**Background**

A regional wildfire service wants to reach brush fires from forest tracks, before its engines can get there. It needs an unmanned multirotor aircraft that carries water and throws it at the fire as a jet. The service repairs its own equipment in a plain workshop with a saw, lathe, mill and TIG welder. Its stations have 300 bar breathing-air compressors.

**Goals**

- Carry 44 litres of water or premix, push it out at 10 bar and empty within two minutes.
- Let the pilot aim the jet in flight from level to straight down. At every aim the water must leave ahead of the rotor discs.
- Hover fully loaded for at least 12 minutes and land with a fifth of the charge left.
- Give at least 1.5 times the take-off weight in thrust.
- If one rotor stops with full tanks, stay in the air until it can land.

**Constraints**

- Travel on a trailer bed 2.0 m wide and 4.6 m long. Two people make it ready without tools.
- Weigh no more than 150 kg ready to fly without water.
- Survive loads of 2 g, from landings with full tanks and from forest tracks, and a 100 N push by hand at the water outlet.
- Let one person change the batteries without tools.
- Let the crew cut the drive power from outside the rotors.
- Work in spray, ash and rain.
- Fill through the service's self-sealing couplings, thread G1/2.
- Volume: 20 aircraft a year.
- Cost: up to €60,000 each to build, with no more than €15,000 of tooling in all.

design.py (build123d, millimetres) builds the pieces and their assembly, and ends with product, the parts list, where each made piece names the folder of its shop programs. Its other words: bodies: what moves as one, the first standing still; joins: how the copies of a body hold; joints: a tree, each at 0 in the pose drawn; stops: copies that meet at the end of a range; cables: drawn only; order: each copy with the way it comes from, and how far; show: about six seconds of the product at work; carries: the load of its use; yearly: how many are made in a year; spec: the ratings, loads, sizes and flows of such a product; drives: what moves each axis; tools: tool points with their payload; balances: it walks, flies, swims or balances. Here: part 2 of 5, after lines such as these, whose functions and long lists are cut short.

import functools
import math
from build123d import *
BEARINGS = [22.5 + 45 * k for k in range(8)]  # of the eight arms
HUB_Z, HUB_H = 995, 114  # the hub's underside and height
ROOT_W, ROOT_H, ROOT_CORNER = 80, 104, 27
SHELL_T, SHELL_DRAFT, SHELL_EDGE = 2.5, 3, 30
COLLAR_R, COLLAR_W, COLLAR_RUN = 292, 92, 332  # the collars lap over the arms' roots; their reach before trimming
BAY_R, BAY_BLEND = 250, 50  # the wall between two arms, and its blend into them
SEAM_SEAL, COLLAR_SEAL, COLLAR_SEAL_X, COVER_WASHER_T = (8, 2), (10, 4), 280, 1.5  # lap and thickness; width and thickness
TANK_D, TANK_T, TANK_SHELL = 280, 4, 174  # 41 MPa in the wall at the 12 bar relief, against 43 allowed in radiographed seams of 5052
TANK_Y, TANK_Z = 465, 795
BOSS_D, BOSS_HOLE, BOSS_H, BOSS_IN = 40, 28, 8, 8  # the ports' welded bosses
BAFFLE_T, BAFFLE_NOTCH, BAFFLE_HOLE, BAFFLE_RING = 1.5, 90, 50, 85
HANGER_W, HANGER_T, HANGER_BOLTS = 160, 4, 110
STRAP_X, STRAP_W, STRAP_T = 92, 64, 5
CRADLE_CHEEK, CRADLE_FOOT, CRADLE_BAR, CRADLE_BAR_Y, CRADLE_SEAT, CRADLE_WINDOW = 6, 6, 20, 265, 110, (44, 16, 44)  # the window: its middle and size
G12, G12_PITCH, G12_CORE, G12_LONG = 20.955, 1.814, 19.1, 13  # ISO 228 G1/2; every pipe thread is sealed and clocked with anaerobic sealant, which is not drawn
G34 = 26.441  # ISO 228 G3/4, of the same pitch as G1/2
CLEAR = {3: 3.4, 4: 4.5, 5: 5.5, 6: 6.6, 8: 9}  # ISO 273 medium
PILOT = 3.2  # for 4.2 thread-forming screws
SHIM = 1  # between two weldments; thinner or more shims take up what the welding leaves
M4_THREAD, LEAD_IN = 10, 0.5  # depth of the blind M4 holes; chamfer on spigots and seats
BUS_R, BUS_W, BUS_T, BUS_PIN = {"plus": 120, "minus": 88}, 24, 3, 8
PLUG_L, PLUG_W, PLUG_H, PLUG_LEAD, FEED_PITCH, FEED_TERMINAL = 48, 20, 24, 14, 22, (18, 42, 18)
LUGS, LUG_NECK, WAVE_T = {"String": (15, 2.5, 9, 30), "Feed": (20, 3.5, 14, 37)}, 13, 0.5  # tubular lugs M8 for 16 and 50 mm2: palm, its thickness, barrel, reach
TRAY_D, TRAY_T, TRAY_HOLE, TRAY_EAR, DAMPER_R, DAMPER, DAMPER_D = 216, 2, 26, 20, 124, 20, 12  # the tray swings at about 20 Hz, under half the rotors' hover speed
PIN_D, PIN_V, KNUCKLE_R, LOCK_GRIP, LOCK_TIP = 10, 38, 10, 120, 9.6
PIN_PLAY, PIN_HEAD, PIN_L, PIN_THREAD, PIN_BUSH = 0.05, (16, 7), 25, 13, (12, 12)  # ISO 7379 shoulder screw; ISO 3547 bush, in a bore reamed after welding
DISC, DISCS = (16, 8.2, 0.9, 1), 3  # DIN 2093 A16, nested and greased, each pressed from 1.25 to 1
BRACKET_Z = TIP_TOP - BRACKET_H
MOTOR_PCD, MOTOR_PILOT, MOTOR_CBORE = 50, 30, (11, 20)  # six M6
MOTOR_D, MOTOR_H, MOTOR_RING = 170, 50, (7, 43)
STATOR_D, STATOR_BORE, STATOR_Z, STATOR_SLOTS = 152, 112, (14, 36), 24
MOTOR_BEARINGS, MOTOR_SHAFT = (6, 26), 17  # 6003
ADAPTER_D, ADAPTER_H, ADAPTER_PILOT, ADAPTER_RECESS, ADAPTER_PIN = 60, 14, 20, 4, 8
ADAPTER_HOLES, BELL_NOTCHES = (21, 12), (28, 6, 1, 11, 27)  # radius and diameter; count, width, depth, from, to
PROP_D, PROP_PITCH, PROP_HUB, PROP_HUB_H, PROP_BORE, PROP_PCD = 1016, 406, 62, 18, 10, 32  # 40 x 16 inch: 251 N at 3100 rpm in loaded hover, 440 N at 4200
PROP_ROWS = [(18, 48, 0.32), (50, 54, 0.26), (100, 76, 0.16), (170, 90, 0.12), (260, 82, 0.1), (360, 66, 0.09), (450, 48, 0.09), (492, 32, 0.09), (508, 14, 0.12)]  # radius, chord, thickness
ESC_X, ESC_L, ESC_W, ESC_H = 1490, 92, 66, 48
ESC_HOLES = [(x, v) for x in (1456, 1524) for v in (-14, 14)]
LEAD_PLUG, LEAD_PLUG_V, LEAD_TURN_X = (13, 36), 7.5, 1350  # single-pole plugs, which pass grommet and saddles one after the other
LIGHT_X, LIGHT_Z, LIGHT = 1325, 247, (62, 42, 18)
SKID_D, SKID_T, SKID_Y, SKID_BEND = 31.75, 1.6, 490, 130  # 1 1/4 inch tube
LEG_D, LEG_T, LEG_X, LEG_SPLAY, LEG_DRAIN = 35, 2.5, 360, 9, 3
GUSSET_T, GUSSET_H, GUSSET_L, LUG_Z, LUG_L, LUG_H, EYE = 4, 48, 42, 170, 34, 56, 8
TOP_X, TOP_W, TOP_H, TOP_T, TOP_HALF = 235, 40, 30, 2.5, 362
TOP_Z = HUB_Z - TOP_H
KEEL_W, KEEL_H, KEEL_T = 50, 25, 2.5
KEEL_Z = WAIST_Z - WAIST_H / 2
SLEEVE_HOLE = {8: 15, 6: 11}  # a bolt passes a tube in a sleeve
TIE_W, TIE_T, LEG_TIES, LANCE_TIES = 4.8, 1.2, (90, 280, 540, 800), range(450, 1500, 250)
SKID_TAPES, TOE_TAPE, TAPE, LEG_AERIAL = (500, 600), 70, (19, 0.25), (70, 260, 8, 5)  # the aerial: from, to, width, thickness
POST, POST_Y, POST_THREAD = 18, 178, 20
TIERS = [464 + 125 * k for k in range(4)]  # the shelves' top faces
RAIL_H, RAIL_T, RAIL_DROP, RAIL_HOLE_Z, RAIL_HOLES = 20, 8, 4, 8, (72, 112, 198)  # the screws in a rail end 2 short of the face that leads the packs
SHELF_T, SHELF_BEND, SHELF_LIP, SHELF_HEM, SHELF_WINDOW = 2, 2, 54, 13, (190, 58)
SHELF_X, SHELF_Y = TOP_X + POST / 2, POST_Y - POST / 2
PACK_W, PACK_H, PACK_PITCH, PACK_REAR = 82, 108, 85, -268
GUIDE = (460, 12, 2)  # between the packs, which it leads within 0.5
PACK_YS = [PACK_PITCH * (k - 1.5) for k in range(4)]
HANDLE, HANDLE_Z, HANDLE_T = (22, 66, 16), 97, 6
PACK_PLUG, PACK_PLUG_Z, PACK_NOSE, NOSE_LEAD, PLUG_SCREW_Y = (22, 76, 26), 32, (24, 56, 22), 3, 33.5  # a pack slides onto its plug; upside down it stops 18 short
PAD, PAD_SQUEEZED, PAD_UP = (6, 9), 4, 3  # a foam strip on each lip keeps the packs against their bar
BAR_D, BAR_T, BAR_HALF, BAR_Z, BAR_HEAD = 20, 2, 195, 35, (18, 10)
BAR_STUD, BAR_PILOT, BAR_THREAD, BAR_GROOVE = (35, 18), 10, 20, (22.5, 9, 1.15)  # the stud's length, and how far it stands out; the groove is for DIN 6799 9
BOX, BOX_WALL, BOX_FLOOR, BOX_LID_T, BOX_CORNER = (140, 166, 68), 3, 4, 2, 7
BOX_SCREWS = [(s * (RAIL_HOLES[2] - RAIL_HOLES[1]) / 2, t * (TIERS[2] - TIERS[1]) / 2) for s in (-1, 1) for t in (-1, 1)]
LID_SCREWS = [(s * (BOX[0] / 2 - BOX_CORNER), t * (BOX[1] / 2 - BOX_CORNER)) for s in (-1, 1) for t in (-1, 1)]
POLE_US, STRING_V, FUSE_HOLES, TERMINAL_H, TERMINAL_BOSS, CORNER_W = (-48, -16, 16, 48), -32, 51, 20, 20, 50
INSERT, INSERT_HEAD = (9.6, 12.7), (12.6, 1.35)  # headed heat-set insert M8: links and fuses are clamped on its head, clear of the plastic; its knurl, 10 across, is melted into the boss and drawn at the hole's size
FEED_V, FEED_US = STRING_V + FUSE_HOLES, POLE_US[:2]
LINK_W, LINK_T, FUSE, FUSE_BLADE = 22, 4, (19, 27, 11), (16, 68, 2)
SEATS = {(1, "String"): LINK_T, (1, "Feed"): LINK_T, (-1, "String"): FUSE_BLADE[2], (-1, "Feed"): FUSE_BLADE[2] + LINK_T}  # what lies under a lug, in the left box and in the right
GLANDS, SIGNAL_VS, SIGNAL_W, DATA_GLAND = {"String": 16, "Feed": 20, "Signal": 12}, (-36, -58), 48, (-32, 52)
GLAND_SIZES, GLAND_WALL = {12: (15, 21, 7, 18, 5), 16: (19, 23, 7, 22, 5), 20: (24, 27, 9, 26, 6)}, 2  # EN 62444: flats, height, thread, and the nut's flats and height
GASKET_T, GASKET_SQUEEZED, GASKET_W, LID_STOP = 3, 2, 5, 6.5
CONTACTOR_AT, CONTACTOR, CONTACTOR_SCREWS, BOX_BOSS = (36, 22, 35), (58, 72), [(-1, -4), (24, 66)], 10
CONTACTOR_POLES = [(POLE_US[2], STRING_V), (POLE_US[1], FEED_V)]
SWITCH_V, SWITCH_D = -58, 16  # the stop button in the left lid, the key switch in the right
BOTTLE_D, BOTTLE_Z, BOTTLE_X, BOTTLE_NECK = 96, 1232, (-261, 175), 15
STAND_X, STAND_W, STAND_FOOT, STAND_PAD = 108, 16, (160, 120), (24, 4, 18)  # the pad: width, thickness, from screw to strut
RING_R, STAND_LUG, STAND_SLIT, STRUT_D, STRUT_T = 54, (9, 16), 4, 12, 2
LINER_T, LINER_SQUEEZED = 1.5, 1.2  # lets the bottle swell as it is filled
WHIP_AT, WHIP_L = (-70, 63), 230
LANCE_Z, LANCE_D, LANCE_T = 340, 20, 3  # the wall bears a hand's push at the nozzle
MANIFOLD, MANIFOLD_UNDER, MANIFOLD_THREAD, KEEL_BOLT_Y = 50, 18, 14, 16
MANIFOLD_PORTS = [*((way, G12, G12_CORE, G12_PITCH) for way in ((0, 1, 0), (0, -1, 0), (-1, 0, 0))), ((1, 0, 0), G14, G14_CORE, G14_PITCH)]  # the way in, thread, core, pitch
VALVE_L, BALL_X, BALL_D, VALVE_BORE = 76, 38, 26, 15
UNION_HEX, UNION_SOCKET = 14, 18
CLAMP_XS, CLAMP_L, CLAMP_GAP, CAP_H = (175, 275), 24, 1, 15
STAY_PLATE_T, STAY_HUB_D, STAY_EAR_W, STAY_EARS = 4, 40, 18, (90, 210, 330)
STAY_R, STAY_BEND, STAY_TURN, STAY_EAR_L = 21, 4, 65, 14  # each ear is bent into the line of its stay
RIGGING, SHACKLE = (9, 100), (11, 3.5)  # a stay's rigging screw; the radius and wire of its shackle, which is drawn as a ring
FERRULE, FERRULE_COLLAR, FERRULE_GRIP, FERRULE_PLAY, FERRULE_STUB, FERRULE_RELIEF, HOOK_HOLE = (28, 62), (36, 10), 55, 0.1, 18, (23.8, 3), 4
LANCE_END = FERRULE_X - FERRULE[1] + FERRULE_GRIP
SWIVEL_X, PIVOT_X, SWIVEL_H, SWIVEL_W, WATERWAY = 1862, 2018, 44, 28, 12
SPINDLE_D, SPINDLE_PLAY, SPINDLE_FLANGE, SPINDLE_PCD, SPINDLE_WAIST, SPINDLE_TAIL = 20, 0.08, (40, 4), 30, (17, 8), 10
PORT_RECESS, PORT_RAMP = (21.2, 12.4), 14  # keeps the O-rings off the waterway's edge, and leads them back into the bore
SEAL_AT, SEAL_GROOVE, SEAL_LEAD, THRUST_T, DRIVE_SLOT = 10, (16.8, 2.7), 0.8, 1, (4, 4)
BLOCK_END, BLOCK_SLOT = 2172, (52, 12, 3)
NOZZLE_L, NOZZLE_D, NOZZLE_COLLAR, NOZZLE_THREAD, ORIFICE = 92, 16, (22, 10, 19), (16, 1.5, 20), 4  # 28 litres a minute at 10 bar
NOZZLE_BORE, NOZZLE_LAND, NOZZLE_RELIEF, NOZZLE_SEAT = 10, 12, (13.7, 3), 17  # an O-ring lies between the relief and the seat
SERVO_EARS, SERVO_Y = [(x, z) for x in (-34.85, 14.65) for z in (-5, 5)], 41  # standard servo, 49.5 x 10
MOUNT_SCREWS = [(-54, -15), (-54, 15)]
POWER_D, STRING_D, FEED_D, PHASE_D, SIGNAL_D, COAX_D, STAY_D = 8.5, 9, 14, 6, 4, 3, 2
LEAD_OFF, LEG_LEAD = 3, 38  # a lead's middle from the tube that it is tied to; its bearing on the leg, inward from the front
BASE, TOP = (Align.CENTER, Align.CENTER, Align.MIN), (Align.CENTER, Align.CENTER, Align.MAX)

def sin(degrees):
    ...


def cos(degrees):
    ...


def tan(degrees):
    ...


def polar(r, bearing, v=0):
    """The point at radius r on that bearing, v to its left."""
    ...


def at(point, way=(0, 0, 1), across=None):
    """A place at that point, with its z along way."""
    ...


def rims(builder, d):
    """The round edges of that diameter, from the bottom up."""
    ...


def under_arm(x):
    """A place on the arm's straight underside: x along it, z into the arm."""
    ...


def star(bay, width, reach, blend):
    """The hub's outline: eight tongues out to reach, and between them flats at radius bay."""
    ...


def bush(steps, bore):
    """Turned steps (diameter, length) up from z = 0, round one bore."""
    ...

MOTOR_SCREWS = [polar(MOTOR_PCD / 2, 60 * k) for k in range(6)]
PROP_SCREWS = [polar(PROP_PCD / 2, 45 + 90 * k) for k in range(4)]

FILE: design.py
def make_rack_rail():
    """Its holes lie on the x axis, its inner face on y = 0."""
    with BuildPart() as rail:
        with Locations((0, RAIL_T / 2, RAIL_H / 2 - RAIL_DROP - RAIL_HOLE_Z)):
            Box(2 * TOP_X - POST, RAIL_T, RAIL_H)
        with Locations([at((s * x, 0, 0), (0, 1, 0)) for x in RAIL_HOLES for s in (-1, 1)]):
            Cylinder(2.5, RAIL_T, align=BASE, mode=Mode.SUBTRACT)
    return rail.part


SHELF_WINDOWS = [(s * (SHELF_WINDOW[0] / 2 + 20), y) for s in (-1, 1) for y in PACK_YS]
NOSE_WINDOW = (PACK_NOSE[1] + 0.6, PACK_NOSE[2] + 0.6)


def make_shelf():
    """Its underside lies on z = 0: a lip up in front for the packs' plugs, a stiffening edge down at the rear."""
    t = SHELF_T
    with BuildPart() as shelf:
        with BuildSketch(Plane.XZ) as section:
            Polygon((-SHELF_X, t - SHELF_HEM), (t - SHELF_X, t - SHELF_HEM), (t - SHELF_X, 0), (SHELF_X, 0), (SHELF_X, SHELF_LIP), (SHELF_X - t, SHELF_LIP), (SHELF_X - t, t), (-SHELF_X, t), align=None)
            corner = lambda *points: [v for v in section.vertices() if (round(v.X, 3), round(v.Y, 3)) in points]
            fillet(corner((SHELF_X, 0), (-SHELF_X, t)), SHELF_BEND + t)
            fillet(corner((SHELF_X - t, t), (t - SHELF_X, 0)), SHELF_BEND)
        extrude(amount=SHELF_Y, both=True)
        with BuildSketch():
            with Locations(SHELF_WINDOWS):
                SlotOverall(*SHELF_WINDOW)
        extrude(amount=t, mode=Mode.SUBTRACT)
        with BuildSketch(Plane.YZ.offset(SHELF_X)):
            with Locations([(y, t + PACK_PLUG_Z) for y in PACK_YS]):
                Rectangle(*NOSE_WINDOW)
                with GridLocations(2 * PLUG_SCREW_Y, 0, 2, 1):
                    Circle(CLEAR[4] / 2)
        extrude(amount=-t, mode=Mode.SUBTRACT)
    return shelf.part


def make_pack_guide():
    """Stands on its edge along x; its ends slope."""
    with BuildPart() as guide:
        with BuildSketch():
            Trapezoid(*GUIDE[:2], 30, align=(Align.CENTER, Align.MIN))
        extrude(amount=GUIDE[2])
    return guide.part


def make_pack_bar():
    with BuildPart() as bar:
        with BuildSketch():
            Circle(BAR_D / 2)
            Circle(BAR_D / 2 - BAR_T, mode=Mode.SUBTRACT)
        extrude(amount=BAR_HALF, both=True)
        with Locations([at((0, 0, s * POST_Y), (1, 0, 0)) for s in (-1, 1)]):
            Cylinder(SLEEVE_HOLE[6] / 2, BAR_D + 2, mode=Mode.SUBTRACT)
    return bar.part


BAR_SPACER = (SLEEVE_HOLE[6] - 0.2, BAR_D - PACK_REAR - SHELF_X)


def make_bar_spacer():
    """A knurled sleeve nut, captive in the bar. It hangs on its stud by a plain mouth before it is turned, and stands on the post with z = 0."""
    start, waist, width = BAR_GROOVE
    with BuildPart() as spacer:
        Cylinder(BAR_SPACER[0] / 2, BAR_SPACER[1], align=BASE)
        with Locations((0, 0, BAR_SPACER[1])):
            Cylinder(BAR_HEAD[0] / 2, BAR_HEAD[1], align=BASE)
        chamfer(spacer.edges().group_by(Axis.Z)[0] + spacer.edges().group_by(Axis.Z)[-1], LEAD_IN)
        with BuildSketch(Plane.XY.offset(start)):
            Circle(BAR_HEAD[0] / 2)
            Circle(waist / 2, mode=Mode.SUBTRACT)
        extrude(amount=width, mode=Mode.SUBTRACT)
        for d, depth in ((CLEAR[6], BAR_PILOT), (6, BAR_THREAD), (5, BAR_THREAD + 3)):
            Cylinder(d / 2, depth, align=BASE, mode=Mode.SUBTRACT)
    return spacer.part


TERMINALS = {1: [*((u, STRING_V) for u in POLE_US), *((u, FEED_V) for u in FEED_US)], -1: [(u, v) for v in (STRING_V, FEED_V) for u in POLE_US]}
INSERTS = {side: [p for p in places if side < 0 or p not in CONTACTOR_POLES] for side, places in TERMINALS.items()}
RIM_Z = BOX[2] - GASKET_SQUEEZED


def in_box(side, u, v, w=0):
    """A point in the axes of the left box (1) or the right one (-1)."""
    return u, -side * v, w


def lug_axis(kind):
    return LUGS[kind][2] / 2 + 0.5


def lead_w(side, kind):
    """How far from a box's back its power leads run."""
    return TERMINAL_H + SEATS[side, kind] + lug_axis(kind)


def gland_places(side, kind):
    """On the outside of a wall, with z pointing out: the strings come from below, the feeds leave at the top and the signals in front."""
    wall = lambda end, u, w: at(in_box(side, u, end * BOX[1] / 2, w), in_box(side, 0, end), (0, 0, 1))
    if kind == "Signal":
        return [at(in_box(side, BOX[0] / 2, v, SIGNAL_W), (1, 0, 0), (0, 0, 1)) for v in SIGNAL_VS] + [wall(-1, *DATA_GLAND)] * (side > 0)
    end, us = (-1, POLE_US) if kind == "String" else (1, FEED_US)
    return [wall(end, u, lead_w(side, kind)) for u in us]


def box_room(wall):
    with BuildSketch() as room:
        Rectangle(BOX[0] - 2 * wall, BOX[1] - 2 * wall)
        with Locations(LID_SCREWS):
            RectangleRounded(2 * BOX_CORNER - 2, 2 * BOX_CORNER - 2, 3, mode=Mode.SUBTRACT)
    return room.sketch


def power_box(side):
    """Its back lies on z = 0."""
    length, width, depth = BOX
    feet = CONTACTOR_SCREWS * (side > 0)
    with BuildPart() as box:
        with BuildSketch():
            RectangleRounded(length, width, 4)
        extrude(amount=RIM_Z)
        with Locations((0, 0, BOX_FLOOR)):
            Box(length - 2 * BOX_WALL, width - 2 * BOX_WALL, CORNER_W - BOX_FLOOR, align=BASE, mode=Mode.SUBTRACT)
        with BuildSketch(Plane.XY.offset(CORNER_W)):
            add(box_room(BOX_WALL))
        extrude(amount=depth, mode=Mode.SUBTRACT)
        with Locations([(x, y, RIM_Z) for x, y in LID_SCREWS]):
            Cylinder(LID_STOP / 2, GASKET_SQUEEZED, align=BASE)
        with Locations([in_box(side, u, v, BOX_FLOOR) for u, v in INSERTS[side]]):
            Cylinder(TERMINAL_BOSS / 2, TERMINAL_H - INSERT_HEAD[1] - BOX_FLOOR, align=BASE)
            Cylinder(INSERT[0] / 2, TERMINAL_H, align=BASE, mode=Mode.SUBTRACT)
        for u, v in feet:
            with Locations(in_box(side, u, v, 1.5)):
                Cylinder(5.5, BOX_BOSS - 1.5, align=BASE)
                Cylinder(PILOT / 2, BOX_BOSS, align=BASE, mode=Mode.SUBTRACT)
        with Locations([(x, y, depth) for x, y in LID_SCREWS]):
            Cylinder(PILOT / 2, 14, align=TOP, mode=Mode.SUBTRACT)
        with Locations(BOX_SCREWS):
            Cylinder(CLEAR[5] / 2, BOX_FLOOR, align=BASE, mode=Mode.SUBTRACT)
        for kind, size in GLANDS.items():
            with Locations([place * Pos(0, 0, -GLAND_WALL) for place in gland_places(side, kind)]):
                Cylinder(size / 2 + 0.2, BOX_WALL, align=BASE, mode=Mode.SUBTRACT)
                Cylinder(0.6 * GLAND_SIZES[size][3], BOX_WALL, align=TOP, mode=Mode.SUBTRACT)  # seat for the nut
    return box.part


def make_switch_box():
    return power_box(1)


def make_fuse_box():
    return power_box(-1)


def make_box_gasket():
    with BuildPart() as gasket:
        with BuildSketch():
            RectangleRounded(*BOX[:2], 4)
            add(box_room(GASKET_W), mode=Mode.SUBTRACT)
            with Locations(LID_SCREWS):
                Circle(LID_STOP / 2 + 0.25, mode=Mode.SUBTRACT)
        extrude(amount=GASKET_T)
    return gasket.part


def make_box_lid():
    with BuildPart() as lid:
        with BuildSketch():
            RectangleRounded(*BOX[:2], 4)
            with Locations(LID_SCREWS):
                Circle(CLEAR[4] / 2, mode=Mode.SUBTRACT)
            with Locations((0, SWITCH_V)):
                Circle(SWITCH_D / 2 + 0.1, mode=Mode.SUBTRACT)  # IEC 60947-5-1 panel hole
        extrude(amount=BOX_LID_T)
    return lid.part


def link(holes):
    """A copper bar along x, with a hole at each of those."""
    with BuildPart() as bar:
        with BuildSketch():
            with Locations(((holes[0] + holes[-1]) / 2, 0)):
                RectangleRounded(holes[-1] - holes[0] + LINK_W, LINK_W, 3)
            with Locations([(u, 0) for u in holes]):
                Circle(CLEAR[8] / 2, mode=Mode.SUBTRACT)
        extrude(amount=LINK_T)
    return bar.part


def make_bus_link():
    return link(POLE_US)


def make_feed_link():
    return link(FEED_US)


# ---- Tanks


def make_tank_shell():
    """Rolled about x, with its ports on z and its seam toward the rack."""
    with BuildPart() as shell:
        with BuildSketch(Plane.YZ):
            Circle(TANK_D / 2)
            Circle(TANK_D / 2 - TANK_T, mode=Mode.SUBTRACT)
        extrude(amount=TANK_SHELL / 2, both=True)
        Cylinder(BOSS_HOLE / 2, TANK_D + 2, mode=Mode.SUBTRACT)
    return shell.part


def make_tank_boss():
    """Its shoulder lies on z = 0."""
    with BuildPart() as boss:
        Cylinder(BOSS_HOLE / 2 - 0.1, BOSS_IN, align=TOP)
        chamfer(boss.edges().group_by(Axis.Z)[0], LEAD_IN)
        Cylinder(BOSS_D / 2, BOSS_H, align=BASE)
        Cylinder(G12 / 2, 4 * BOSS_H, mode=Mode.SUBTRACT)
    return boss.part


def make_tank_baffle():
    r = TANK_D / 2 - TANK_T - 0.2
    with BuildPart() as baffle:
        with BuildSketch():
            Circle(r)
            with Locations((r, 0), (-r, 0)):
                Circle(BAFFLE_NOTCH / 2, mode=Mode.SUBTRACT)
            with Locations([(0, 0), *(polar(BAFFLE_RING, b + 180 * k) for b in (45, 90, 135) for k in (0, 1))]):
                Circle(BAFFLE_HOLE / 2, mode=Mode.SUBTRACT)
        extrude(amount=BAFFLE_T)
    return baffle.part


HANGER_BOLT_Z = TOP_Z + TOP_H / 2 - TANK_Z


def make_tank_hanger():
    """Built about the tank's axis."""
    with BuildPart() as hanger:
        with BuildSketch() as outline:
            Rectangle(HANGER_W, HANGER_BOLT_Z + 13, align=(Align.CENTER, Align.MIN))
            fillet(outline.vertices().group_by(Axis.Y)[-1], 5)
            Circle(TANK_D / 2, mode=Mode.SUBTRACT)
            with Locations([(s * HANGER_BOLTS / 2, HANGER_BOLT_Z) for s in (-1, 1)]):
                Circle(CLEAR[8] / 2, mode=Mode.SUBTRACT)
        extrude(amount=HANGER_T)
    return hanger.part


RAIL_OUT = SHELF_Y + RAIL_T
CRADLE_SCREW_Z = TIERS[3] + RAIL_HOLE_Z - TANK_Z


def make_tank_cradle():
    """Its foot lies on y = 0, the tank's axis level with z = 0; the strap goes round the bar between the cheeks."""
    axis, wide = TANK_Y - RAIL_OUT, STRAP_W + 2 + 2 * CRADLE_CHEEK
    with BuildPart() as cradle:
        with BuildSketch(Plane.YZ):
            Polygon((0, 0), (axis - TANK_D / 2, -CRADLE_SEAT / 2), (axis - TANK_D / 3, -CRADLE_SEAT / 2), (axis - TANK_D / 3, CRADLE_SEAT / 2), (0, CRADLE_SCREW_Z + 12), align=None)
            with Locations((axis, 0)):
                Circle(TANK_D / 2, mode=Mode.SUBTRACT)
            with Locations(CRADLE_WINDOW[:2]):
                Circle(CRADLE_WINDOW[2] / 2, mode=Mode.SUBTRACT)
        extrude(amount=wide / 2, both=True)
        with Locations((0, CRADLE_FOOT, 0)):
            Box(STRAP_W + 2, axis, TANK_D, align=(Align.CENTER, Align.MIN, Align.CENTER), mode=Mode.SUBTRACT)
        with Locations(at((0, CRADLE_BAR_Y - RAIL_OUT, 0), (1, 0, 0))):
            Cylinder(CRADLE_BAR / 2, wide)
        with Locations([at((x - STRAP_X, 0, CRADLE_SCREW_Z), (0, 1, 0)) for x in RAIL_HOLES[:2]]):
            Cylinder(CLEAR[5] / 2, CRADLE_FOOT, align=BASE, mode=Mode.SUBTRACT)
    return cradle.part


STAND_BOLT_Z = RING_R + STAND_LUG[1] / 2 - 1


def make_bottle_ring():
    """A slit ring with its lugs toward +y, and a flat for each strut."""
    with BuildPart() as ring:
        with BuildSketch():
            Circle(RING_R)
            with Locations((0, STAND_BOLT_Z - 3)):
                RectangleRounded(STAND_SLIT + 2 * STAND_LUG[0], STAND_LUG[1] + 6, 2)
            with PolarLocations(RING_R - 2, 2, 225, 180):
                Rectangle(4, 2 * STRUT_D)
            Circle(BOTTLE_D / 2 + LINER_SQUEEZED, mode=Mode.SUBTRACT)
            Rectangle(STAND_SLIT, 2 * RING_R, align=(Align.CENTER, Align.MIN), mode=Mode.SUBTRACT)
        extrude(amount=STAND_W)
        with Locations(at((0, STAND_BOLT_Z, STAND_W / 2), (1, 0, 0))):
            Cylinder(CLEAR[5] / 2, 2 * STAND_W, mode=Mode.SUBTRACT)
    return ring.part


def strut_ends(side):
    """About the ring's middle: the foot's screw, and the planes of pad and flat at the strut's two ends."""
    screw = Vector(STAND_FOOT[0] - STAND_X, side * STAND_FOOT[1], HUB_Z + HUB_H + STAND_PAD[1] - BOTTLE_Z)
    flat = Vector(0, side * cos(45), -sin(45))
    heel = screw + Vector(-screw.X, RING_R * flat.Y - screw.Y).normalized() * STAND_PAD[2]
    return screw, Plane(heel), Plane(flat * RING_R, z_dir=-flat)


def strut_place(side):
    _, low, high = strut_ends(side)
    return at(low.origin, high.origin - low.origin, (high.origin - low.origin).cross(low.z_dir))


def strut_cuts(side):
    return [Plane(strut_place(side).inverse() * Location(end)) for end in strut_ends(side)[1:]]


def strut(side):
    low, high = strut_cuts(side)
    with BuildPart() as tube:
        with BuildSketch(Plane.XY.offset(-STRUT_D)):
            Circle(STRUT_D / 2)
            Circle(STRUT_D / 2 - STRUT_T, mode=Mode.SUBTRACT)
        extrude(amount=high.origin.Z + 2 * STRUT_D)
        split(bisect_by=low, keep=Keep.TOP)
        split(bisect_by=high, keep=Keep.BOTTOM)
    return tube.part


def make_left_strut():
    return strut(1)


def make_right_strut():
    return strut(-1)


def make_stand_pad():
    width, thick, heel = STAND_PAD
    with BuildPart() as pad:
        with BuildSketch():
            SlotCenterPoint((heel / 2, 0), (heel, 0), width)
            Circle(CLEAR[6] / 2, mode=Mode.SUBTRACT)
        extrude(amount=thick)
    return pad.part


# ---- Lance

KEEL_UP = KEEL_Z - LANCE_Z


def make_manifold():
    """Built about the crossing of its bores: the tanks at the sides, the valve in front, the pressure sender behind."""
    with BuildPart() as block:
        with Locations((0, 0, -MANIFOLD_UNDER)):
            Box(MANIFOLD, MANIFOLD, MANIFOLD_UNDER + KEEL_UP, align=BASE)
        for way, d, core, _ in MANIFOLD_PORTS:
            with Locations(at(-Vector(way) * MANIFOLD / 2, way)):
                Cylinder(d / 2, G12_LONG + 1, align=BASE, mode=Mode.SUBTRACT)
                Cylinder(core / 2, MANIFOLD / 2, align=BASE, mode=Mode.SUBTRACT)
        with Locations([(0, s * KEEL_BOLT_Y, KEEL_UP) for s in (-1, 1)]):
            Cylinder(3, MANIFOLD_THREAD, align=TOP, mode=Mode.SUBTRACT)
            Cylinder(2.5, MANIFOLD_THREAD + 3, align=TOP, mode=Mode.SUBTRACT)
    return block.part


def lance_clamp(height):
    """Half a clamp, above the lance's axis."""
    with BuildPart() as clamp:
        with Locations((0, 0, CLAMP_GAP / 2)):
            Box(CLAMP_L, KEEL_W, height - CLAMP_GAP / 2, align=BASE)
        with Locations(at((0, 0, 0), (1, 0, 0))):
            Cylinder(LANCE_D / 2, CLAMP_L, mode=Mode.SUBTRACT)
        with GridLocations(0, 2 * KEEL_BOLT_Y, 1, 2):
            Cylinder(CLEAR[6] / 2, height, align=BASE, mode=Mode.SUBTRACT)
    return clamp.part


def make_lance_saddle():
    return lance_clamp(KEEL_UP)


def make_lance_cap():
    return lance_clamp(CAP_H)


LANCE_X = MANIFOLD / 2 + VALVE_L + UNION_HEX


def make_lance():
    return bush([(LANCE_D, LANCE_END - LANCE_X)], LANCE_D - 2 * LANCE_T)


def make_lance_ferrule():
    """Bonded over the lance's end; its shoulder lies on z = 0, and its thread carries the whole head."""
    (body, length), (collar, collar_l), (relief, relief_l) = FERRULE, FERRULE_COLLAR, FERRULE_RELIEF
    with BuildPart() as ferrule:
        Cylinder(body / 2, length, align=TOP)
        Cylinder(collar / 2, collar_l, align=TOP)
        Cylinder(relief / 2, relief_l, align=BASE)
        with Locations((0, 0, relief_l)):
            Cylinder(G34 / 2, FERRULE_STUB - relief_l, align=BASE)
        chamfer(ferrule.edges().group_by(Axis.Z)[-1], 1.2)
        Cylinder(LANCE_D / 2 - LANCE_T, 2 * length, mode=Mode.SUBTRACT)
        with Locations((0, 0, -length)):
            Cylinder((LANCE_D + FERRULE_PLAY) / 2, FERRULE_GRIP, align=BASE, mode=Mode.SUBTRACT)
        chamfer(rims(ferrule, LANCE_D + FERRULE_PLAY)[0], LEAD_IN)
        with Locations(at((collar / 2, 0, -collar_l / 2), (-1, 0, 0))):  # for a DIN 1810 B hook spanner
            Cylinder(HOOK_HOLE / 2, HOOK_HOLE, align=BASE, mode=Mode.SUBTRACT)
    return ferrule.part


def stay_ear(bearing):
    """The end of an ear's bend, on its outer face: x along the ear, z through it."""
    reach = STAY_BEND + STAY_PLATE_T
    return Rot(0, 0, bearing) * Pos(STAY_R, 0, reach) * Rot(0, -STAY_TURN, 0) * Pos(0, 0, -reach)


def make_stay_plate():
    with BuildPart() as plate:
        with BuildSketch():
            Circle(STAY_HUB_D / 2)
            with PolarLocations(STAY_R / 2, len(STAY_EARS), STAY_EARS[0]):
                Rectangle(STAY_R, STAY_EAR_W)
            Circle(G34 / 2 + 0.2, mode=Mode.SUBTRACT)
        extrude(amount=STAY_PLATE_T)
        for bearing in STAY_EARS:
            along, across = (*polar(1, bearing), 0), (*polar(1, bearing - 90), 0)
            with BuildSketch(Plane((*polar(STAY_R, bearing), STAY_PLATE_T / 2), across, along)):
                Rectangle(STAY_EAR_W, STAY_PLATE_T)
            revolve(axis=Axis((*polar(STAY_R, bearing), STAY_BEND + STAY_PLATE_T), across), revolution_arc=STAY_TURN)
            with BuildSketch(stay_ear(bearing)):
                Rectangle(STAY_EAR_L, STAY_EAR_W, align=(Align.MIN, Align.CENTER))
                with Locations((STAY_EAR_L, 0)):
                    Circle(STAY_EAR_W / 2)
                    Circle(EYE / 2, mode=Mode.SUBTRACT)
            extrude(amount=STAY_PLATE_T)
    return plate.part


def swivel_blank(end):
    """A bar from the pivot to x = end, round about the pivot, with the spindle's bore along y and the waterway along x."""
    with BuildPart() as bar:
        with BuildSketch(Plane.XZ):
            Circle(SWIVEL_H / 2)
            with Locations((end / 2, 0)):
                Rectangle(abs(end), SWIVEL_H)
            Circle(SPINDLE_D / 2, mode=Mode.SUBTRACT)
        extrude(amount=SWIVEL_W / 2, both=True)
        chamfer(rims(bar, SPINDLE_D), SEAL_LEAD)  # lead-in for the O-rings
        with Locations(at((0, 0, 0), (end, 0, 0))):
            Cylinder(WATERWAY / 2, abs(end), align=BASE, mode=Mode.SUBTRACT)
        with BuildSketch():
            with Locations((SPINDLE_D / 2 - 1, 0)):
                rise = (PORT_RECESS[0] - SPINDLE_D) / 2 + 1
                Trapezoid(PORT_RECESS[1] + 2 * rise / tan(PORT_RAMP), rise, PORT_RAMP, rotation=-90, align=(Align.CENTER, Align.MIN))
        revolve(axis=Axis.Y, mode=Mode.SUBTRACT)
    return bar.part


def make_swivel_head():
    with BuildPart() as head:
        add(swivel_blank(SWIVEL_X - PIVOT_X))
        with Locations(at((SWIVEL_X - PIVOT_X, 0, 0), (1, 0, 0))):
            Cylinder(G12 / 2, G12_LONG + 1, align=BASE, mode=Mode.SUBTRACT)
            Cylinder(G12_CORE / 2, G12_LONG + 7, align=BASE, mode=Mode.SUBTRACT)
        with Locations([at((x, SWIVEL_W / 2, z), (0, -1, 0)) for x, z in MOUNT_SCREWS]):
            Cylinder(2, M4_THREAD, align=BASE, mode=Mode.SUBTRACT)
            Cylinder(1.65, M4_THREAD + 2, align=BASE, mode=Mode.SUBTRACT)
    return head.part


FLANGE_SCREWS = [(0, s * SPINDLE_PCD / 2) for s in (-1, 1)]


def make_nozzle_block():
    end = BLOCK_END - PIVOT_X
    size, pitch, length = NOZZLE_THREAD
    with BuildPart() as block:
        add(swivel_blank(end))
        with Locations(at((end, 0, 0), (-1, 0, 0))):
            Cylinder(size / 2, length + 2, align=BASE, mode=Mode.SUBTRACT)
            Cylinder((size - pitch) / 2, length + 10, align=BASE, mode=Mode.SUBTRACT)
            Cylinder(NOZZLE_SEAT / 2, NOZZLE_RELIEF[1], align=BASE, mode=Mode.SUBTRACT)
        chamfer(rims(block, NOZZLE_SEAT).sort_by(Axis.X)[-1], LEAD_IN)
        with Locations([at((x, -SWIVEL_W / 2, z), (0, 1, 0)) for x, z in FLANGE_SCREWS]):
            Cylinder(2, M4_THREAD, align=BASE, mode=Mode.SUBTRACT)
            Cylinder(1.65, M4_THREAD + 2, align=BASE, mode=Mode.SUBTRACT)
        with BuildSketch(Plane.XZ.offset(SWIVEL_W / 2)):
            with Locations((end / 2, 0)):
                SlotOverall(*BLOCK_SLOT[:2])
        extrude(amount=-BLOCK_SLOT[2], mode=Mode.SUBTRACT)
    return block.part


SPINDLE_WAYS = (SWIVEL_W / 2, 1.5 * SWIVEL_W + THRUST_T)  # the middles of block and head, from the flange
SPINDLE_CLIP = 2 * (SWIVEL_W + THRUST_T)
SPINDLE_L = SPINDLE_CLIP + SPINDLE_TAIL
SPINDLE_GROOVES = [*((z - SPINDLE_WAIST[1] / 2, *SPINDLE_WAIST) for z in SPINDLE_WAYS), *((z + s * SEAL_AT - SEAL_GROOVE[1] / 2, *SEAL_GROOVE) for z in SPINDLE_WAYS for s in (-1, 1)), (SPINDLE_CLIP + 0.1, 19, 1.3)]  # start, diameter, width; the last is DIN 471
SPINDLE_BORE, SPINDLE_DEEP, SPINDLE_THREAD, SPINDLE_CROSS = 10.2, SPINDLE_WAYS[1] + 5, 15, 7


def make_swivel_spindle():
    """Its flange bears on z = 0; water crosses from waist to waist inside it."""
    flange_d, flange_t = SPINDLE_FLANGE
    with BuildPart() as spindle:
        Cylinder((SPINDLE_D - SPINDLE_PLAY) / 2, SPINDLE_L, align=BASE)
        chamfer(spindle.edges().group_by(Axis.Z)[-1], 0.8)
        Cylinder(flange_d / 2, flange_t, align=TOP)
        for z, d, width in SPINDLE_GROOVES:
            with BuildSketch(Plane.XY.offset(z)):
                Circle(SPINDLE_D)
                Circle(d / 2, mode=Mode.SUBTRACT)
            extrude(amount=width, mode=Mode.SUBTRACT)
        with Locations((0, 0, -flange_t)):
            Cylinder(SPINDLE_BORE / 2, flange_t + SPINDLE_DEEP, align=BASE, mode=Mode.SUBTRACT)
            Cylinder(6, SPINDLE_THREAD, align=BASE, mode=Mode.SUBTRACT)  # M12 for the plug
        with Locations([at((0, 0, z), (1, 0, 0)) for z in SPINDLE_WAYS]):
            Cylinder(SPINDLE_CROSS / 2, SPINDLE_D, mode=Mode.SUBTRACT)
        with Locations(FLANGE_SCREWS):
            Cylinder(CLEAR[4] / 2, flange_t, align=TOP, mode=Mode.SUBTRACT)
        with Locations((0, 0, SPINDLE_L)):
            Box(SPINDLE_D, *DRIVE_SLOT, align=TOP, mode=Mode.SUBTRACT)
    return spindle.part


def make_nozzle():
    """Its collar bears on z = 0."""
    (size, _, length), (collar, collar_l, flats) = NOZZLE_THREAD, NOZZLE_COLLAR
    with BuildPart() as nozzle:
        Cylinder(NOZZLE_D / 2, NOZZLE_L, align=BASE)
        with Locations((0, 0, -NOZZLE_RELIEF[1])):
            Cylinder(NOZZLE_RELIEF[0] / 2, NOZZLE_RELIEF[1], align=BASE)
            Cylinder(size / 2, length - NOZZLE_RELIEF[1], align=TOP)
        chamfer(nozzle.edges().group_by(Axis.Z)[-1] + nozzle.edges().group_by(Axis.Z)[0], 1.2)
        with BuildSketch():
            Circle(collar / 2)
            Rectangle(collar, flats, mode=Mode.INTERSECT)
        extrude(amount=collar_l)
        with Locations((0, 0, -length)):
            Cylinder(NOZZLE_BORE / 2, length + NOZZLE_L - NOZZLE_LAND, align=BASE, mode=Mode.SUBTRACT)
        with Locations((0, 0, NOZZLE_L - NOZZLE_LAND)):
            Cone(NOZZLE_BORE / 2, 0, NOZZLE_BORE / 2 / tan(59), align=BASE, mode=Mode.SUBTRACT)
        Cylinder(ORIFICE / 2, NOZZLE_L, align=BASE, mode=Mode.SUBTRACT)
    return nozzle.part


def make_servo_mount():
    """Stands on the head's left face, which is z = 0 here; x runs along the lance from the pivot."""
    high, rear, front = SERVO_Y - SWIVEL_W / 2, MOUNT_SCREWS[0][0] - 7, SWIVEL_H / 2
    with BuildPart() as mount:
        with BuildSketch():
            Circle(SWIVEL_H / 2)
            with Locations((rear / 2, 0)):
                Rectangle(-rear, SWIVEL_H)
        extrude(amount=high)
        with Locations((rear, 0, 6)):
            Box(16, SWIVEL_H, high, align=(Align.MIN, Align.CENTER, Align.MIN), mode=Mode.SUBTRACT)
        Cylinder(front - 5, high - 12, align=BASE, mode=Mode.SUBTRACT)
        with Locations((-10.1, 0, 0)):
            Box(40.9, 20.5, high, align=BASE, mode=Mode.SUBTRACT)
        with Locations(MOUNT_SCREWS):
            Cylinder(CLEAR[4] / 2, high, align=BASE, mode=Mode.SUBTRACT)
        with Locations([(x, z, high) for x, z in SERVO_EARS]):
            Cylinder(1.3, 10, align=TOP, mode=Mode.SUBTRACT)
    return mount.part


# ---- Bought: standard parts

CAP_HEADS = {3: (5.5, 2.5), 4: (7, 3), 5: (8.5, 4), 6: (10, 5), 8: (13, 6)}  # ISO 4762: head, key
BUTTON_HEADS = {4: (7.6, 2.2, 2.5), 8: (14, 4.4, 5)}  # ISO 7380: head, height, key
NUTS = {4: (7, 3.2, 5), 5: (8, 4.7, 6.2), 6: (10, 5.2, 7), 8: (13, 6.8, 9.2)}  # ISO 10511: flats, hexagon, height


def hexagon(flats, z0, z1, mode=Mode.ADD):
    with BuildSketch(Plane.XY.offset(z0), mode=Mode.PRIVATE) as outline:
        RegularPolygon(flats / 2, 6, major_radius=False)
    extrude(outline.sketch, z1 - z0, mode=mode)


def revolved(*points):
    """A solid about z from its (radius, z) corners."""
    with BuildPart() as part:
        with BuildSketch(Plane.XZ):
            Polygon(*points, align=None)
        revolve(axis=Axis.Z)
    return part.part


def cap_screw(d, length):
    head, key = CAP_HEADS[d]
    with BuildPart() as screw:
        add(revolved((0, -length), (d / 2 - 0.5, -length), (d / 2, 0.5 - length), (d / 2, 0), (head / 2, 0), (head / 2, 0.9 * d), (0.45 * head, d), (0, d)))
        hexagon(key, 0.45 * d, d, Mode.SUBTRACT)
    return screw.part


def button_screw(d, length):
    head, high, key = BUTTON_HEADS[d]
    with BuildPart() as screw:
        add(revolved((0, -length), (d / 2 - 0.6, -length), (d / 2, 0.6 - length), (d / 2, 0), (head / 2, 0), (head / 2, 0.15 * high), (0.42 * head, 0.55 * high), (0.25 * head, high), (0, high)))
        hexagon(key, 0.4 * high, high, Mode.SUBTRACT)
    return screw.part


def tapping_screw(d, length):
    with BuildPart() as screw:
        add(revolved((0, -length), (0.1 * d, -length), (d / 2, 0.8 * d - length), (d / 2, 0), (0.95 * d, 0), (0.95 * d, 0.48 * d), (0.62 * d, 0.83 * d), (0, 0.83 * d)))
        with Locations((0, 0, 0.4 * d)):
            Box(d, d / 4, d, align=BASE, mode=Mode.SUBTRACT)
            Box(d / 4, d, d, align=BASE, mode=Mode.SUBTRACT)
    return screw.part


def nut(d, flats, high, over_all=0):
    with BuildPart() as part:
        hexagon(flats, 0, high)
        Cylinder(0.47 * flats, over_all or high, align=BASE)
        Cylinder(d / 2, over_all or high, align=BASE, mode=Mode.SUBTRACT)
    return part.part


def lock_nut(d):
    return nut(d, *NUTS[d])


def make_shim():
    return bush([(14, SHIM)], 8.1)


def make_pack_pad():
    with BuildPart() as pad:
        Box(PAD[0], len(PACK_YS) * PACK_PITCH - 6, PAD[1], align=BASE)
    return pad.part


def make_clinch_nut():
    return revolved((3, -0.9), (4.35, -0.9), (4.35, 0), (5.5, 0), (5.5, 4), (3, 4))


def open_ring(bore, outside, thick, mouth):
    with BuildPart() as clip:
        with BuildSketch():
            Circle(outside / 2)
            Circle(bore / 2, mode=Mode.SUBTRACT)
            Rectangle(outside, mouth, align=(Align.MIN, Align.CENTER), mode=Mode.SUBTRACT)
        extrude(amount=thick)
    return clip.part


CLIP_T, CLIP_LUG, CLIP_B, CLIP_HOLE, CLIP_WIDE, CLIP_GROOVE, CLIP_GAP = 1.2, 4, 2.6, 2, 4, 19, 3.6  # DIN 471 20 x 1.2


def make_clip_ring():
    inner = CLIP_GROOVE / 2  # it sits on the groove's floor
    across = CLIP_GAP / 2 + CLIP_WIDE / 2  # from the middle to a plier hole
    with BuildPart() as ring:
        with BuildSketch() as flat:
            with Locations((0, 0.2 * CLIP_B)):
                Circle(inner + 0.8 * CLIP_B)  # off centre: the ring thins towards its lugs
            with Locations((-across, -0.6 * inner), (across, -0.6 * inner)):
                Rectangle(CLIP_WIDE, inner + CLIP_LUG, align=(Align.CENTER, Align.MAX))
            Circle(inner + CLIP_LUG, mode=Mode.INTERSECT)
            Circle(inner, mode=Mode.SUBTRACT)
            Rectangle(CLIP_GAP, inner + 2 * CLIP_LUG, align=(Align.CENTER, Align.MAX), mode=Mode.SUBTRACT)
            fillet(flat.vertices(), 0.15 * CLIP_B)
            down = math.sqrt((inner + CLIP_LUG - CLIP_HOLE) ** 2 - across**2)
            with Locations((-across, -down), (across, -down)):
                Circle(CLIP_HOLE / 2, mode=Mode.SUBTRACT)  # for the pliers
        extrude(amount=CLIP_T)
    return ring.part


def o_ring(floor, bore):
    """A cord of 2, between those two diameters."""
    with BuildPart() as ring:
        Torus((floor + bore) / 4, 1)
    return ring.part


def grommet(hole, bore, panel):
    """The panel lies from z = 0 up."""
    lip = hole / 2 + 2
    return revolved((bore / 2, -2), (lip, -2), (lip, 0), (hole / 2, 0), (hole / 2, panel), (lip, panel), (lip, panel + 2), (bore / 2, panel + 2))


def square_plug(w, h, wall):
    with BuildPart() as plug:
        with BuildSketch():
            RectangleRounded(w, h, wall + 0.5)
        extrude(amount=4)
        chamfer(plug.edges().group_by(Axis.Z)[-1], 1.5)
        with BuildSketch():
            RectangleRounded(w - 2 * wall, h - 2 * wall, 1)
            Rectangle(w - 2 * wall - 4, h - 2 * wall - 4, mode=Mode.SUBTRACT)
        extrude(amount=-11)
    return plug.part


def round_plug(d, wall):
    r, bore = d / 2, d / 2 - wall  # the ribs are sold 0.5 over the bore, and drawn as it bends them
    ribs = [point for z in (-10, -7, -4) for point in ((bore - 1.2, z - 1), (bore, z), (bore, z + 0.9), (bore - 1.2, z + 0.9))]
    return revolved((0, 0), (bore - 2.4, 0), (bore - 2.4, -11), *ribs, (bore - 1.2, 0), (r, 0), (r, 2), (r - 3, 4), (0, 5))


def make_lock_pin():
    r, tip = (PIN_D - PIN_PLAY) / 2, -LOCK_GRIP - LOCK_TIP  # the two balls that lock it under the frame are drawn let in
    return revolved((0, 19), (3.5, 19), (3.5, 16), (10, 16), (11, 13), (6, 9), (6, 4), (8, 3), (8, 0), (r, 0), (r, tip + 1), (r - 1, tip), (0, tip))


def make_tray_damper():
    r = DAMPER_D / 2
    return revolved((0, 7), (2, 7), (2, 0), (r, 0), (r, 3), (r - 1.5, DAMPER / 2), (r, DAMPER - 3), (r, DAMPER), (2, DAMPER), (2, DAMPER - 7), (0, DAMPER - 7))

def make_pivot_pin():
    """Its head bears on z = 0."""
    (head, high), r, end = PIN_HEAD, (PIN_D - PIN_PLAY) / 2, -PIN_L - PIN_THREAD
    with BuildPart() as pin:
        add(revolved((0, end), (3.4, end), (4, end + 0.6), (4, -PIN_L), (r - 0.3, -PIN_L), (r, 0.3 - PIN_L), (r, 0), (head / 2, 0), (head / 2, high - 0.8), (head / 2 - 0.8, high), (0, high)))
        hexagon(5, 3, high, Mode.SUBTRACT)
    return pin.part


def make_pivot_spring():
    """Drawn pressed; its rim bears on z = 0."""
    outside, bore, thick, high = DISC
    return revolved((outside / 2, 0), (outside / 2, thick), (bore / 2, high), (bore / 2, high - thick))


def stud(d, length):
    return revolved((0, -length), (d / 2 - 0.6, -length), (d / 2, 0.6 - length), (d / 2, 0), (0, 0))


def make_seam_seal():
    """Lines one bay from collar to collar: stuck in the lower shell, it presses on the upper one."""
    lap, thick = SEAM_SEAL
    with BuildPart() as seal:
        for inset, mode in ((SHELL_T, Mode.ADD), (SHELL_T + thick, Mode.SUBTRACT)):
            wall = star(BAY_R - inset, COLLAR_W - 2 * inset, COLLAR_RUN, BAY_BLEND + inset)
            extrude(wall, lap, mode=mode)
            extrude(wall, -lap, taper=SHELL_DRAFT, mode=mode)
        with BuildSketch():
            Polygon((0, 0), polar(COLLAR_SEAL_X, -BEARINGS[0]), (COLLAR_SEAL_X / cos(BEARINGS[0]), 0), polar(COLLAR_SEAL_X, BEARINGS[0]), align=None)
        extrude(amount=lap, both=True, mode=Mode.INTERSECT)
    return seal.part


def make_collar_seal():
    """Round an arm's root, drawn free."""
    width, thick = COLLAR_SEAL
    with BuildPart() as seal:
        with BuildSketch(Plane.YZ.offset(COLLAR_SEAL_X)):
            RectangleRounded(ROOT_W + 2 * thick, ROOT_H + 2 * thick, ROOT_CORNER + thick)
            RectangleRounded(ROOT_W, ROOT_H, ROOT_CORNER, mode=Mode.SUBTRACT)
        extrude(amount=width)
    return seal.part


def make_rigging_screw():
    """Lies along z from the middle of its shackle."""
    (r, half), (ring, wire) = (size / 2 for size in RIGGING), SHACKLE
    side = [(0, half), (r / 2, half), (r / 2, 0.65 * half), (r, 0.55 * half)]
    with BuildPart() as screw:
        Torus(ring, wire / 2, rotation=(90, 0, 0))
        with Locations((0, 0, ring + half)):
            add(revolved(*((x, -z) for x, z in side), *side[::-1]))
    return screw.part


def gland(size, cable):
    """Drawn tight on its cable, with the wall under z = 0."""
    flats, high, long, _, _ = GLAND_SIZES[size]
    r, bore = 0.48 * flats, cable / 2 + 0.1
    with BuildPart() as body:
        add(revolved((bore, -long), (size / 2, -long), (size / 2, 0), (r, 0), (r, 0.75 * high), (0.75 * r, 0.95 * high), (bore, high)))
        hexagon(flats, 1, 0.24 * high)
        hexagon(flats, 0.3 * high, 0.64 * high)
        Cylinder(bore, high, align=BASE, mode=Mode.SUBTRACT)
    return body.part


def loop(big, small, reach, thick):
    """A band round two circles of those diameters, the small one at -x; and the bearing at which it leaves them."""
    lean = 90 + math.degrees(math.asin((big - small) / 2 / reach))
    with BuildSketch() as band:
        for more, mode in ((thick, Mode.ADD), (0, Mode.SUBTRACT)):
            (a, b), (c, e) = polar(big / 2 + more, lean), polar(small / 2 + more, lean)
            with BuildLine():
                ThreePointArc((a, b), (big / 2 + more, 0), (a, -b))
                Line((a, -b), (c - reach, -e))
                ThreePointArc((c - reach, -e), (-reach - small / 2 - more, 0), (c - reach, e))
                Line((c - reach, e), (a, b))
            make_face(mode=mode)
    return band.sketch, lean


def cable_tie(tube):
    """Round a tube along z, and round the lead at -x."""
    with BuildPart() as tie:
        extrude(loop(tube, SIGNAL_D + 1, tube / 2 + LEAD_OFF, TIE_T)[0], TIE_W / 2, both=True)
        with Locations((0, tube / 2 + TIE_T + 2)):
            Box(7, 5, 7)
    return tie.part


def make_skid_tape():
    with BuildPart() as tape:
        extrude(loop(SKID_D, SIGNAL_D + 1, SKID_D / 2 + LEAD_OFF, TAPE[1])[0], TAPE[0] / 2, both=True)
    return tape.part


# ---- Bought: rotor drive


def make_motor_carrier():
    low, high = MOTOR_BEARINGS
    seat, r = 17.5, STATOR_BORE / 2
    with BuildPart() as carrier:
        add(revolved((MOTOR_PILOT / 2, 0), (36, 0), (74, 6), (74, 9), (r, 11), (r, STATOR_Z[1]), (r - 4, STATOR_Z[1]), (r - 4, 12), (21, 12), (21, high + 10), (seat, high + 10), (seat, high), (15.5, high),
                     (15.5, low + 10), (seat, low + 10), (seat, low), (MOTOR_PILOT / 2, low)))
        with Locations(MOTOR_SCREWS):
            Cylinder(3, 12, align=BASE, mode=Mode.SUBTRACT)
        with PolarLocations(43, 6, 30):
            Cylinder(7, 12, align=BASE, mode=Mode.SUBTRACT)
    return carrier.part


def slotted_ring(outside, bore, z, count, slot_r, slot):
    with BuildPart() as ring:
        with BuildSketch(Plane.XY.offset(z[0])):
            Circle(outside / 2)
            Circle(bore / 2, mode=Mode.SUBTRACT)
            with PolarLocations(slot_r, count):
                Rectangle(*slot, mode=Mode.SUBTRACT)
        extrude(amount=z[1] - z[0])
    return ring.part


def make_motor_stator():
    return slotted_ring(STATOR_D, STATOR_BORE, STATOR_Z, STATOR_SLOTS, STATOR_D / 2, (28, 2.5))


def make_motor_magnets():
    return slotted_ring(MOTOR_D - 8, STATOR_D + 1.5, STATOR_Z, 28, STATOR_D / 2, (7.5, 2))


def make_motor_bearing():
    return revolved((MOTOR_SHAFT / 2, 0), (11.4, 0), (11.4, 0.5), (15, 0.5), (15, 0), (17.5, 0), (17.5, 10), (15, 10), (15, 9.5), (11.4, 9.5), (11.4, 10), (MOTOR_SHAFT / 2, 10))


def make_motor_bell():
    (low, high), r, shaft, hub = MOTOR_RING, MOTOR_D / 2, MOTOR_SHAFT / 2 - 0.02, ADAPTER_D / 2
    nut_top, shoulder = MOTOR_BEARINGS[0] - 0.05, MOTOR_BEARINGS[1] + 10.05
    with BuildPart() as bell:
        add(revolved((0, 3), (11, 3), (11, nut_top), (shaft, nut_top), (shaft, shoulder), (11, shoulder), (11, 38), (hub, 38), (hub, 44), (r - 4, 38), (r - 4, low), (r - 1, low), (r, low + 1), (r, 29), (r - 0.8, 30), (r, 31),
                     (r, high - 3), (r - 2, high), (hub, MOTOR_H), (ADAPTER_PILOT / 2 - 0.05, MOTOR_H), (ADAPTER_PILOT / 2 - 0.05, MOTOR_H + 3), (0, MOTOR_H + 3)))
        with BuildSketch(Plane.XY.offset(37)):  # ten cooling windows between the spokes
            Circle(r - 9)
            Circle(hub + 8, mode=Mode.SUBTRACT)
            with PolarLocations(0, 5, 0, 180):
                Rectangle(MOTOR_D, 9, mode=Mode.SUBTRACT)
        extrude(amount=MOTOR_H, mode=Mode.SUBTRACT)
        with Locations([(x, y, MOTOR_H) for x, y in PROP_SCREWS]):
            Cylinder(3, 12, align=TOP, mode=Mode.SUBTRACT)
        count, width, depth, start, end = BELL_NOTCHES
        with BuildSketch(Plane.XY.offset(start)):
            with PolarLocations(r, count):
                Rectangle(2 * depth, width)
        extrude(amount=end - start, mode=Mode.SUBTRACT)
    return bell.part


def blade_section(r, chord, thick, hand):
    """A cambered section at radius r, its nose toward hand x y."""
    twist = min(math.degrees(math.atan2(PROP_PITCH, 2 * math.pi * r)), 20, r / 5 - 3)
    sweep_back = 22 * (2 * r / PROP_D) ** 6

    def point(t, side):
        half = 5 * thick * (0.2969 * math.sqrt(t) - 0.126 * t - 0.3516 * t**2 + 0.2843 * t**3 - 0.1015 * t**4) + 0.3 * t / chord
        y, z = polar(chord * (0.42 - t) - sweep_back, twist, chord * (0.12 * t * (1 - t) - 0.02 + side * half))
        return Vector(r, hand * y, PROP_HUB_H / 2 + z)

    stations = (0.02, 0.1, 0.3, 0.6, 1)
    points = [*(point(t, 1) for t in stations[::-1]), point(0, 0), *(point(t, -1) for t in stations)]
    return Wire([Edge.make_spline(points, parameters=[0, 4, 7, 9, 10, 10.5, 11, 12, 14, 17, 21]), Edge.make_line(points[-1], points[0])])


def propeller(hand):
    blade = Solid.make_loft([blade_section(*row, hand) for row in PROP_ROWS])
    with BuildPart() as prop:
        Cylinder(PROP_HUB / 2, PROP_HUB_H, align=BASE)
        with PolarLocations(0, 2):
            add(blade)
        Cylinder(PROP_BORE / 2, PROP_HUB_H, align=BASE, mode=Mode.SUBTRACT)
        with Locations(PROP_SCREWS):
            Cylinder(CLEAR[6] / 2, PROP_HUB_H, align=BASE, mode=Mode.SUBTRACT)
    return prop.part


LEAD_TURN = (under_arm(LEAD_TURN_X) * Pos(0, 0, -11)).position  # where the leads level off toward the controller
LEAD_SOCKETS = [at((-ESC_L / 2, s * LEAD_PLUG_V, LEAD_TURN.Z + 1 - BRACKET_Z), (-1, 0, 0)) for s in (1, -1)]


def make_lead_plug():
    """Its pin points to -z."""
    r, length = LEAD_PLUG[0] / 2, LEAD_PLUG[1]
    return revolved((0, -7), (BUS_PIN / 2, -7), (BUS_PIN / 2, 0), (r, 0), (r, length - 8), (POWER_D / 2 + 0.5, length), (0, length))


def make_motor_controller():
    """Hangs from z = 0."""
    with BuildPart() as case:
        with BuildSketch():
            RectangleRounded(ESC_L, ESC_W, 6)
        extrude(amount=-ESC_H)
        with Locations([(0, y, -ESC_H) for y in (-25, -4, 4, 25)]):
            Box(ESC_L, 4, 8, align=BASE, mode=Mode.SUBTRACT)
        with Locations([(0, s * ESC_W / 2, z) for s in (-1, 1) for z in (-10, -20, -30)]):
            Box(ESC_L - 20, 8, 5, mode=Mode.SUBTRACT)
        with Locations([(x - ESC_X, v, 0) for x, v in ESC_HOLES]):
            Cylinder(CLEAR[4] / 2, ESC_H, align=TOP, mode=Mode.SUBTRACT)
        with Locations([(x - ESC_X, v, -12) for x, v in ESC_HOLES]):
            Cylinder(4, ESC_H, align=TOP, mode=Mode.SUBTRACT)
        with Locations(LEAD_SOCKETS):
            Cylinder(BUS_PIN / 2, 7.5, align=TOP, mode=Mode.SUBTRACT)
    return case.part


def case(size, edge=3):
    """A closed case that stands on z = 0."""
    with BuildPart() as box:
        with BuildSketch():
            RectangleRounded(*size[:2], edge + 1)
        extrude(amount=size[2])
        chamfer(box.edges().group_by(Axis.Z)[-1], edge / 2)
    return box.part


def make_position_light():
    with BuildPart() as light:
        add(case((*LIGHT[:2], LIGHT[2] - 2)))
        with GridLocations(18, 18, 3, 2):
            Cylinder(4, LIGHT[2], align=BASE)
    return light.part


# ---- Bought: supply and avionics

PLUG_R = sum(BUS_R.values()) / 2
PACK_PINS = (-14, 14)


def pinned(size, pins):
    with BuildPart() as plug:
        add(case(size, 2))
        with Locations(pins):
            Cylinder(BUS_PIN / 2, BUS_T + 2, align=TOP)
    return plug.part


def make_bus_plug():
    return pinned((PLUG_L, PLUG_W, PLUG_H), [(r - PLUG_R, 0) for r in BUS_R.values()])


FEED_POLES = [(0, s * FEED_PITCH / 2) for s in (-1, 1)]


def make_feed_terminal():
    with BuildPart() as block:
        add(pinned(FEED_TERMINAL, FEED_POLES))
        with Locations([(x, y, FEED_TERMINAL[2]) for x, y in FEED_POLES]):
            Cylinder(4, 15, align=TOP, mode=Mode.SUBTRACT)
    return block.part


def cable_lug(kind):
    """Its palm lies on z = 0 about its hole, and its barrel points to +x."""
    palm, thick, barrel, reach = LUGS[kind]
    with BuildPart() as lug:
        with BuildSketch():
            Circle(palm / 2)
            Rectangle(LUG_NECK + 3, palm, align=(Align.MIN, Align.CENTER))
            Circle(4.2, mode=Mode.SUBTRACT)
        extrude(amount=thick)
        with Locations(at((LUG_NECK, 0, lug_axis(kind)), (1, 0, 0))):
            Cylinder(barrel / 2, reach - LUG_NECK, align=BASE)
    return lug.part


def make_battery_pack():
    """Stands on z = 0, at its place along x."""
    front = SHELF_X - SHELF_T - PAD_SQUEEZED
    with BuildPart() as pack:
        with BuildSketch(Plane.YZ.offset(PACK_REAR)):
            RectangleRounded(PACK_W, PACK_H, 6, align=(Align.CENTER, Align.MIN))
        extrude(amount=front - PACK_REAR)
        chamfer(pack.edges().group_by(Axis.X)[-1], 3)
        with BuildSketch(Plane.YZ.offset(front)):
            with Locations((0, PACK_PLUG_Z)):
                Rectangle(*NOSE_WINDOW)
                with Locations([(y, 0) for y in PACK_PINS]):
                    Circle(BUS_PIN / 2, mode=Mode.SUBTRACT)
        extrude(amount=SHELF_X - PACK_NOSE[0] - front - 1, mode=Mode.SUBTRACT)
        with Locations(at((front, 0, PACK_PLUG_Z), (-1, 0, 0), (0, 1, 0))):  # its pins lie back in their well
            Box(*NOSE_WINDOW, 5, align=BASE, mode=Mode.SUBTRACT)
        with Locations(at((PACK_REAR, 0, 64), (1, 0, 0))):
            Cylinder(19, 20, align=BASE, mode=Mode.SUBTRACT)  # finger hole
        with Locations((PACK_REAR, 0, HANDLE_Z)):
            add(make_pack_handle(), mode=Mode.SUBTRACT)
    return pack.part


def make_pack_handle():
    """Stands out to -x; its legs are let into the pack's case."""
    depth, w, h = HANDLE
    with BuildPart() as handle:
        with Locations((HANDLE_T, 0, 0)):
            Box(depth + HANDLE_T, w, h, align=(Align.MAX, Align.CENTER, Align.CENTER))
            Box(depth, w - 2 * HANDLE_T, h, align=(Align.MAX, Align.CENTER, Align.CENTER), mode=Mode.SUBTRACT)
        fillet(handle.edges().filter_by(Axis.Z).group_by(Axis.X)[0], 5)
        with Locations((-depth / 2, 0, -34)):
            Cylinder(30, depth, rotation=(0, 90, 0), mode=Mode.SUBTRACT)
    return handle.part


def make_pack_plug():
    """Its body bears on x = 0 and its nose points to -x; the contacts are sleeves, deep in the nose's two holes."""
    with BuildPart() as plug:
        Box(*PACK_NOSE, align=(Align.MAX, Align.CENTER, Align.CENTER))
        chamfer(plug.edges().group_by(Axis.X)[0], NOSE_LEAD)
        Box(*PACK_PLUG, align=(Align.MIN, Align.CENTER, Align.CENTER))
        with Locations([at((0, y, 0), (-1, 0, 0)) for y in PACK_PINS]):
            Cylinder(BUS_PIN / 2, PACK_NOSE[0], align=BASE, mode=Mode.SUBTRACT)
        with Locations([at((0, s * PLUG_SCREW_Y, 0), (1, 0, 0)) for s in (-1, 1)]):
            Cylinder(2, M4_THREAD, align=BASE, mode=Mode.SUBTRACT)
    return plug.part


def make_string_fuse():
    """Its blades lie on z = 0, along y."""
    with BuildPart() as fuse:
        Box(*FUSE_BLADE, align=BASE)
        with Locations((0, 0, FUSE_BLADE[2] / 2)):
            Box(*FUSE)
        with GridLocations(0, FUSE_HOLES, 1, 2):
            Cylinder(4.3, FUSE_BLADE[2], align=BASE, mode=Mode.SUBTRACT)
    return fuse.part


def make_contactor():
    """Lies at its place in the left box, with a tapped pole under each link."""
    (u, v, w), (d, length) = CONTACTOR_AT, CONTACTOR
    low, (lower, upper) = w - d / 2 + 1, CONTACTOR_POLES
    with BuildPart() as relay:
        with Locations(at(in_box(1, u, v, w), (0, 1, 0))):
            Cylinder(d / 2, length)
        chamfer(relay.edges().filter_by(GeomType.CIRCLE), 2)
        for places, size, z0, z1 in (([(lower, 90), (upper, 0)], LINK_W, low, TERMINAL_H), (zip(CONTACTOR_SCREWS, (0, -90)), 12, BOX_BOSS, BOX_BOSS + 5)):
            with BuildSketch(Plane.XY.offset(z0)):
                for place, toward in places:
                    with Locations(Pos(in_box(1, *place)) * Rot(0, 0, -toward) * Pos(-size / 2, 0)):
                        Rectangle(size + 22, size, align=(Align.MIN, Align.CENTER))
            extrude(amount=z1 - z0)
        with Locations([in_box(1, *pole, TERMINAL_H) for pole in CONTACTOR_POLES]):
            Cylinder(4, TERMINAL_H, align=TOP, mode=Mode.SUBTRACT)
        with Locations([in_box(1, *foot, BOX_BOSS) for foot in CONTACTOR_SCREWS]):
            Cylinder(CLEAR[4] / 2, 5, align=BASE, mode=Mode.SUBTRACT)
    return relay.part


def make_stop_button():
    return revolved((0, -36), (7.5, -36), (7.5, -14), (8, -14), (8, 0), (11, 0), (11, 8), (6, 8), (6, 13), (15, 14), (15, 19), (10, 23), (0, 24))


def make_key_switch():
    with BuildPart() as switch:
        add(revolved((0, -36), (7.5, -36), (7.5, -14), (8, -14), (8, 0), (10, 0), (10, 7), (8, 9), (0, 9)))
        with Locations((0, 0, 9)):
            Box(16, 2, 18, align=BASE)
    return switch.part


def make_leg_aerial():
    """Lies on a leg's +x side."""
    start, end, width, thick = LEG_AERIAL
    with BuildPart() as aerial:
        with BuildSketch(Plane.XY.offset(start)):
            Rectangle(LEG_D / 2 + thick, width, align=(Align.MIN, Align.CENTER))
            Circle(LEG_D / 2, mode=Mode.SUBTRACT)
        extrude(amount=end - start)
    return aerial.part


def make_whip_aerial():
    return revolved((0, -8), (4, -8), (4, 0), (7, 0), (7, 10), (4, 14), (3, 50), (1.5, 54), (1.2, WHIP_L), (0, WHIP_L))


def camera(size):
    """Looks along +x from its back."""
    with BuildPart() as body:
        Box(*size, align=(Align.MIN, Align.CENTER, Align.CENTER))
        with Locations(at((size[0], 0, 0), (1, 0, 0))):
            Cylinder(size[2] / 3, 8, align=BASE)
    return body.part


# ---- Bought: gas and water

PORT_Z = 13  # of a tank fitting's side port, above its boss
GAS_SOCKET = (14, 28)  # where a push-in socket's floor and mouth lie from its fitting's axis


def make_gas_bottle():
    """Lies along z, neck up."""
    (rear, front), r, wall = BOTTLE_X, BOTTLE_D / 2, 6
    with BuildPart() as bottle:
        with BuildSketch(Plane.XZ):
            with Locations((0, (rear + front) / 2)):
                SlotOverall(front - rear, BOTTLE_D, rotation=90)
            with Locations((0, front)):
                Rectangle(30, 2 * BOTTLE_NECK)
            with Locations((0, (rear + front) / 2)):
                SlotOverall(front - rear - 2 * wall, 2 * (r - wall), rotation=90, mode=Mode.SUBTRACT)
            with Locations((0, front)):
                Rectangle(18, 3 * BOTTLE_NECK, mode=Mode.SUBTRACT)  # M18 x 1.5
            split(bisect_by=Plane.YZ)
        revolve(axis=Axis.Z)
    return bottle.part
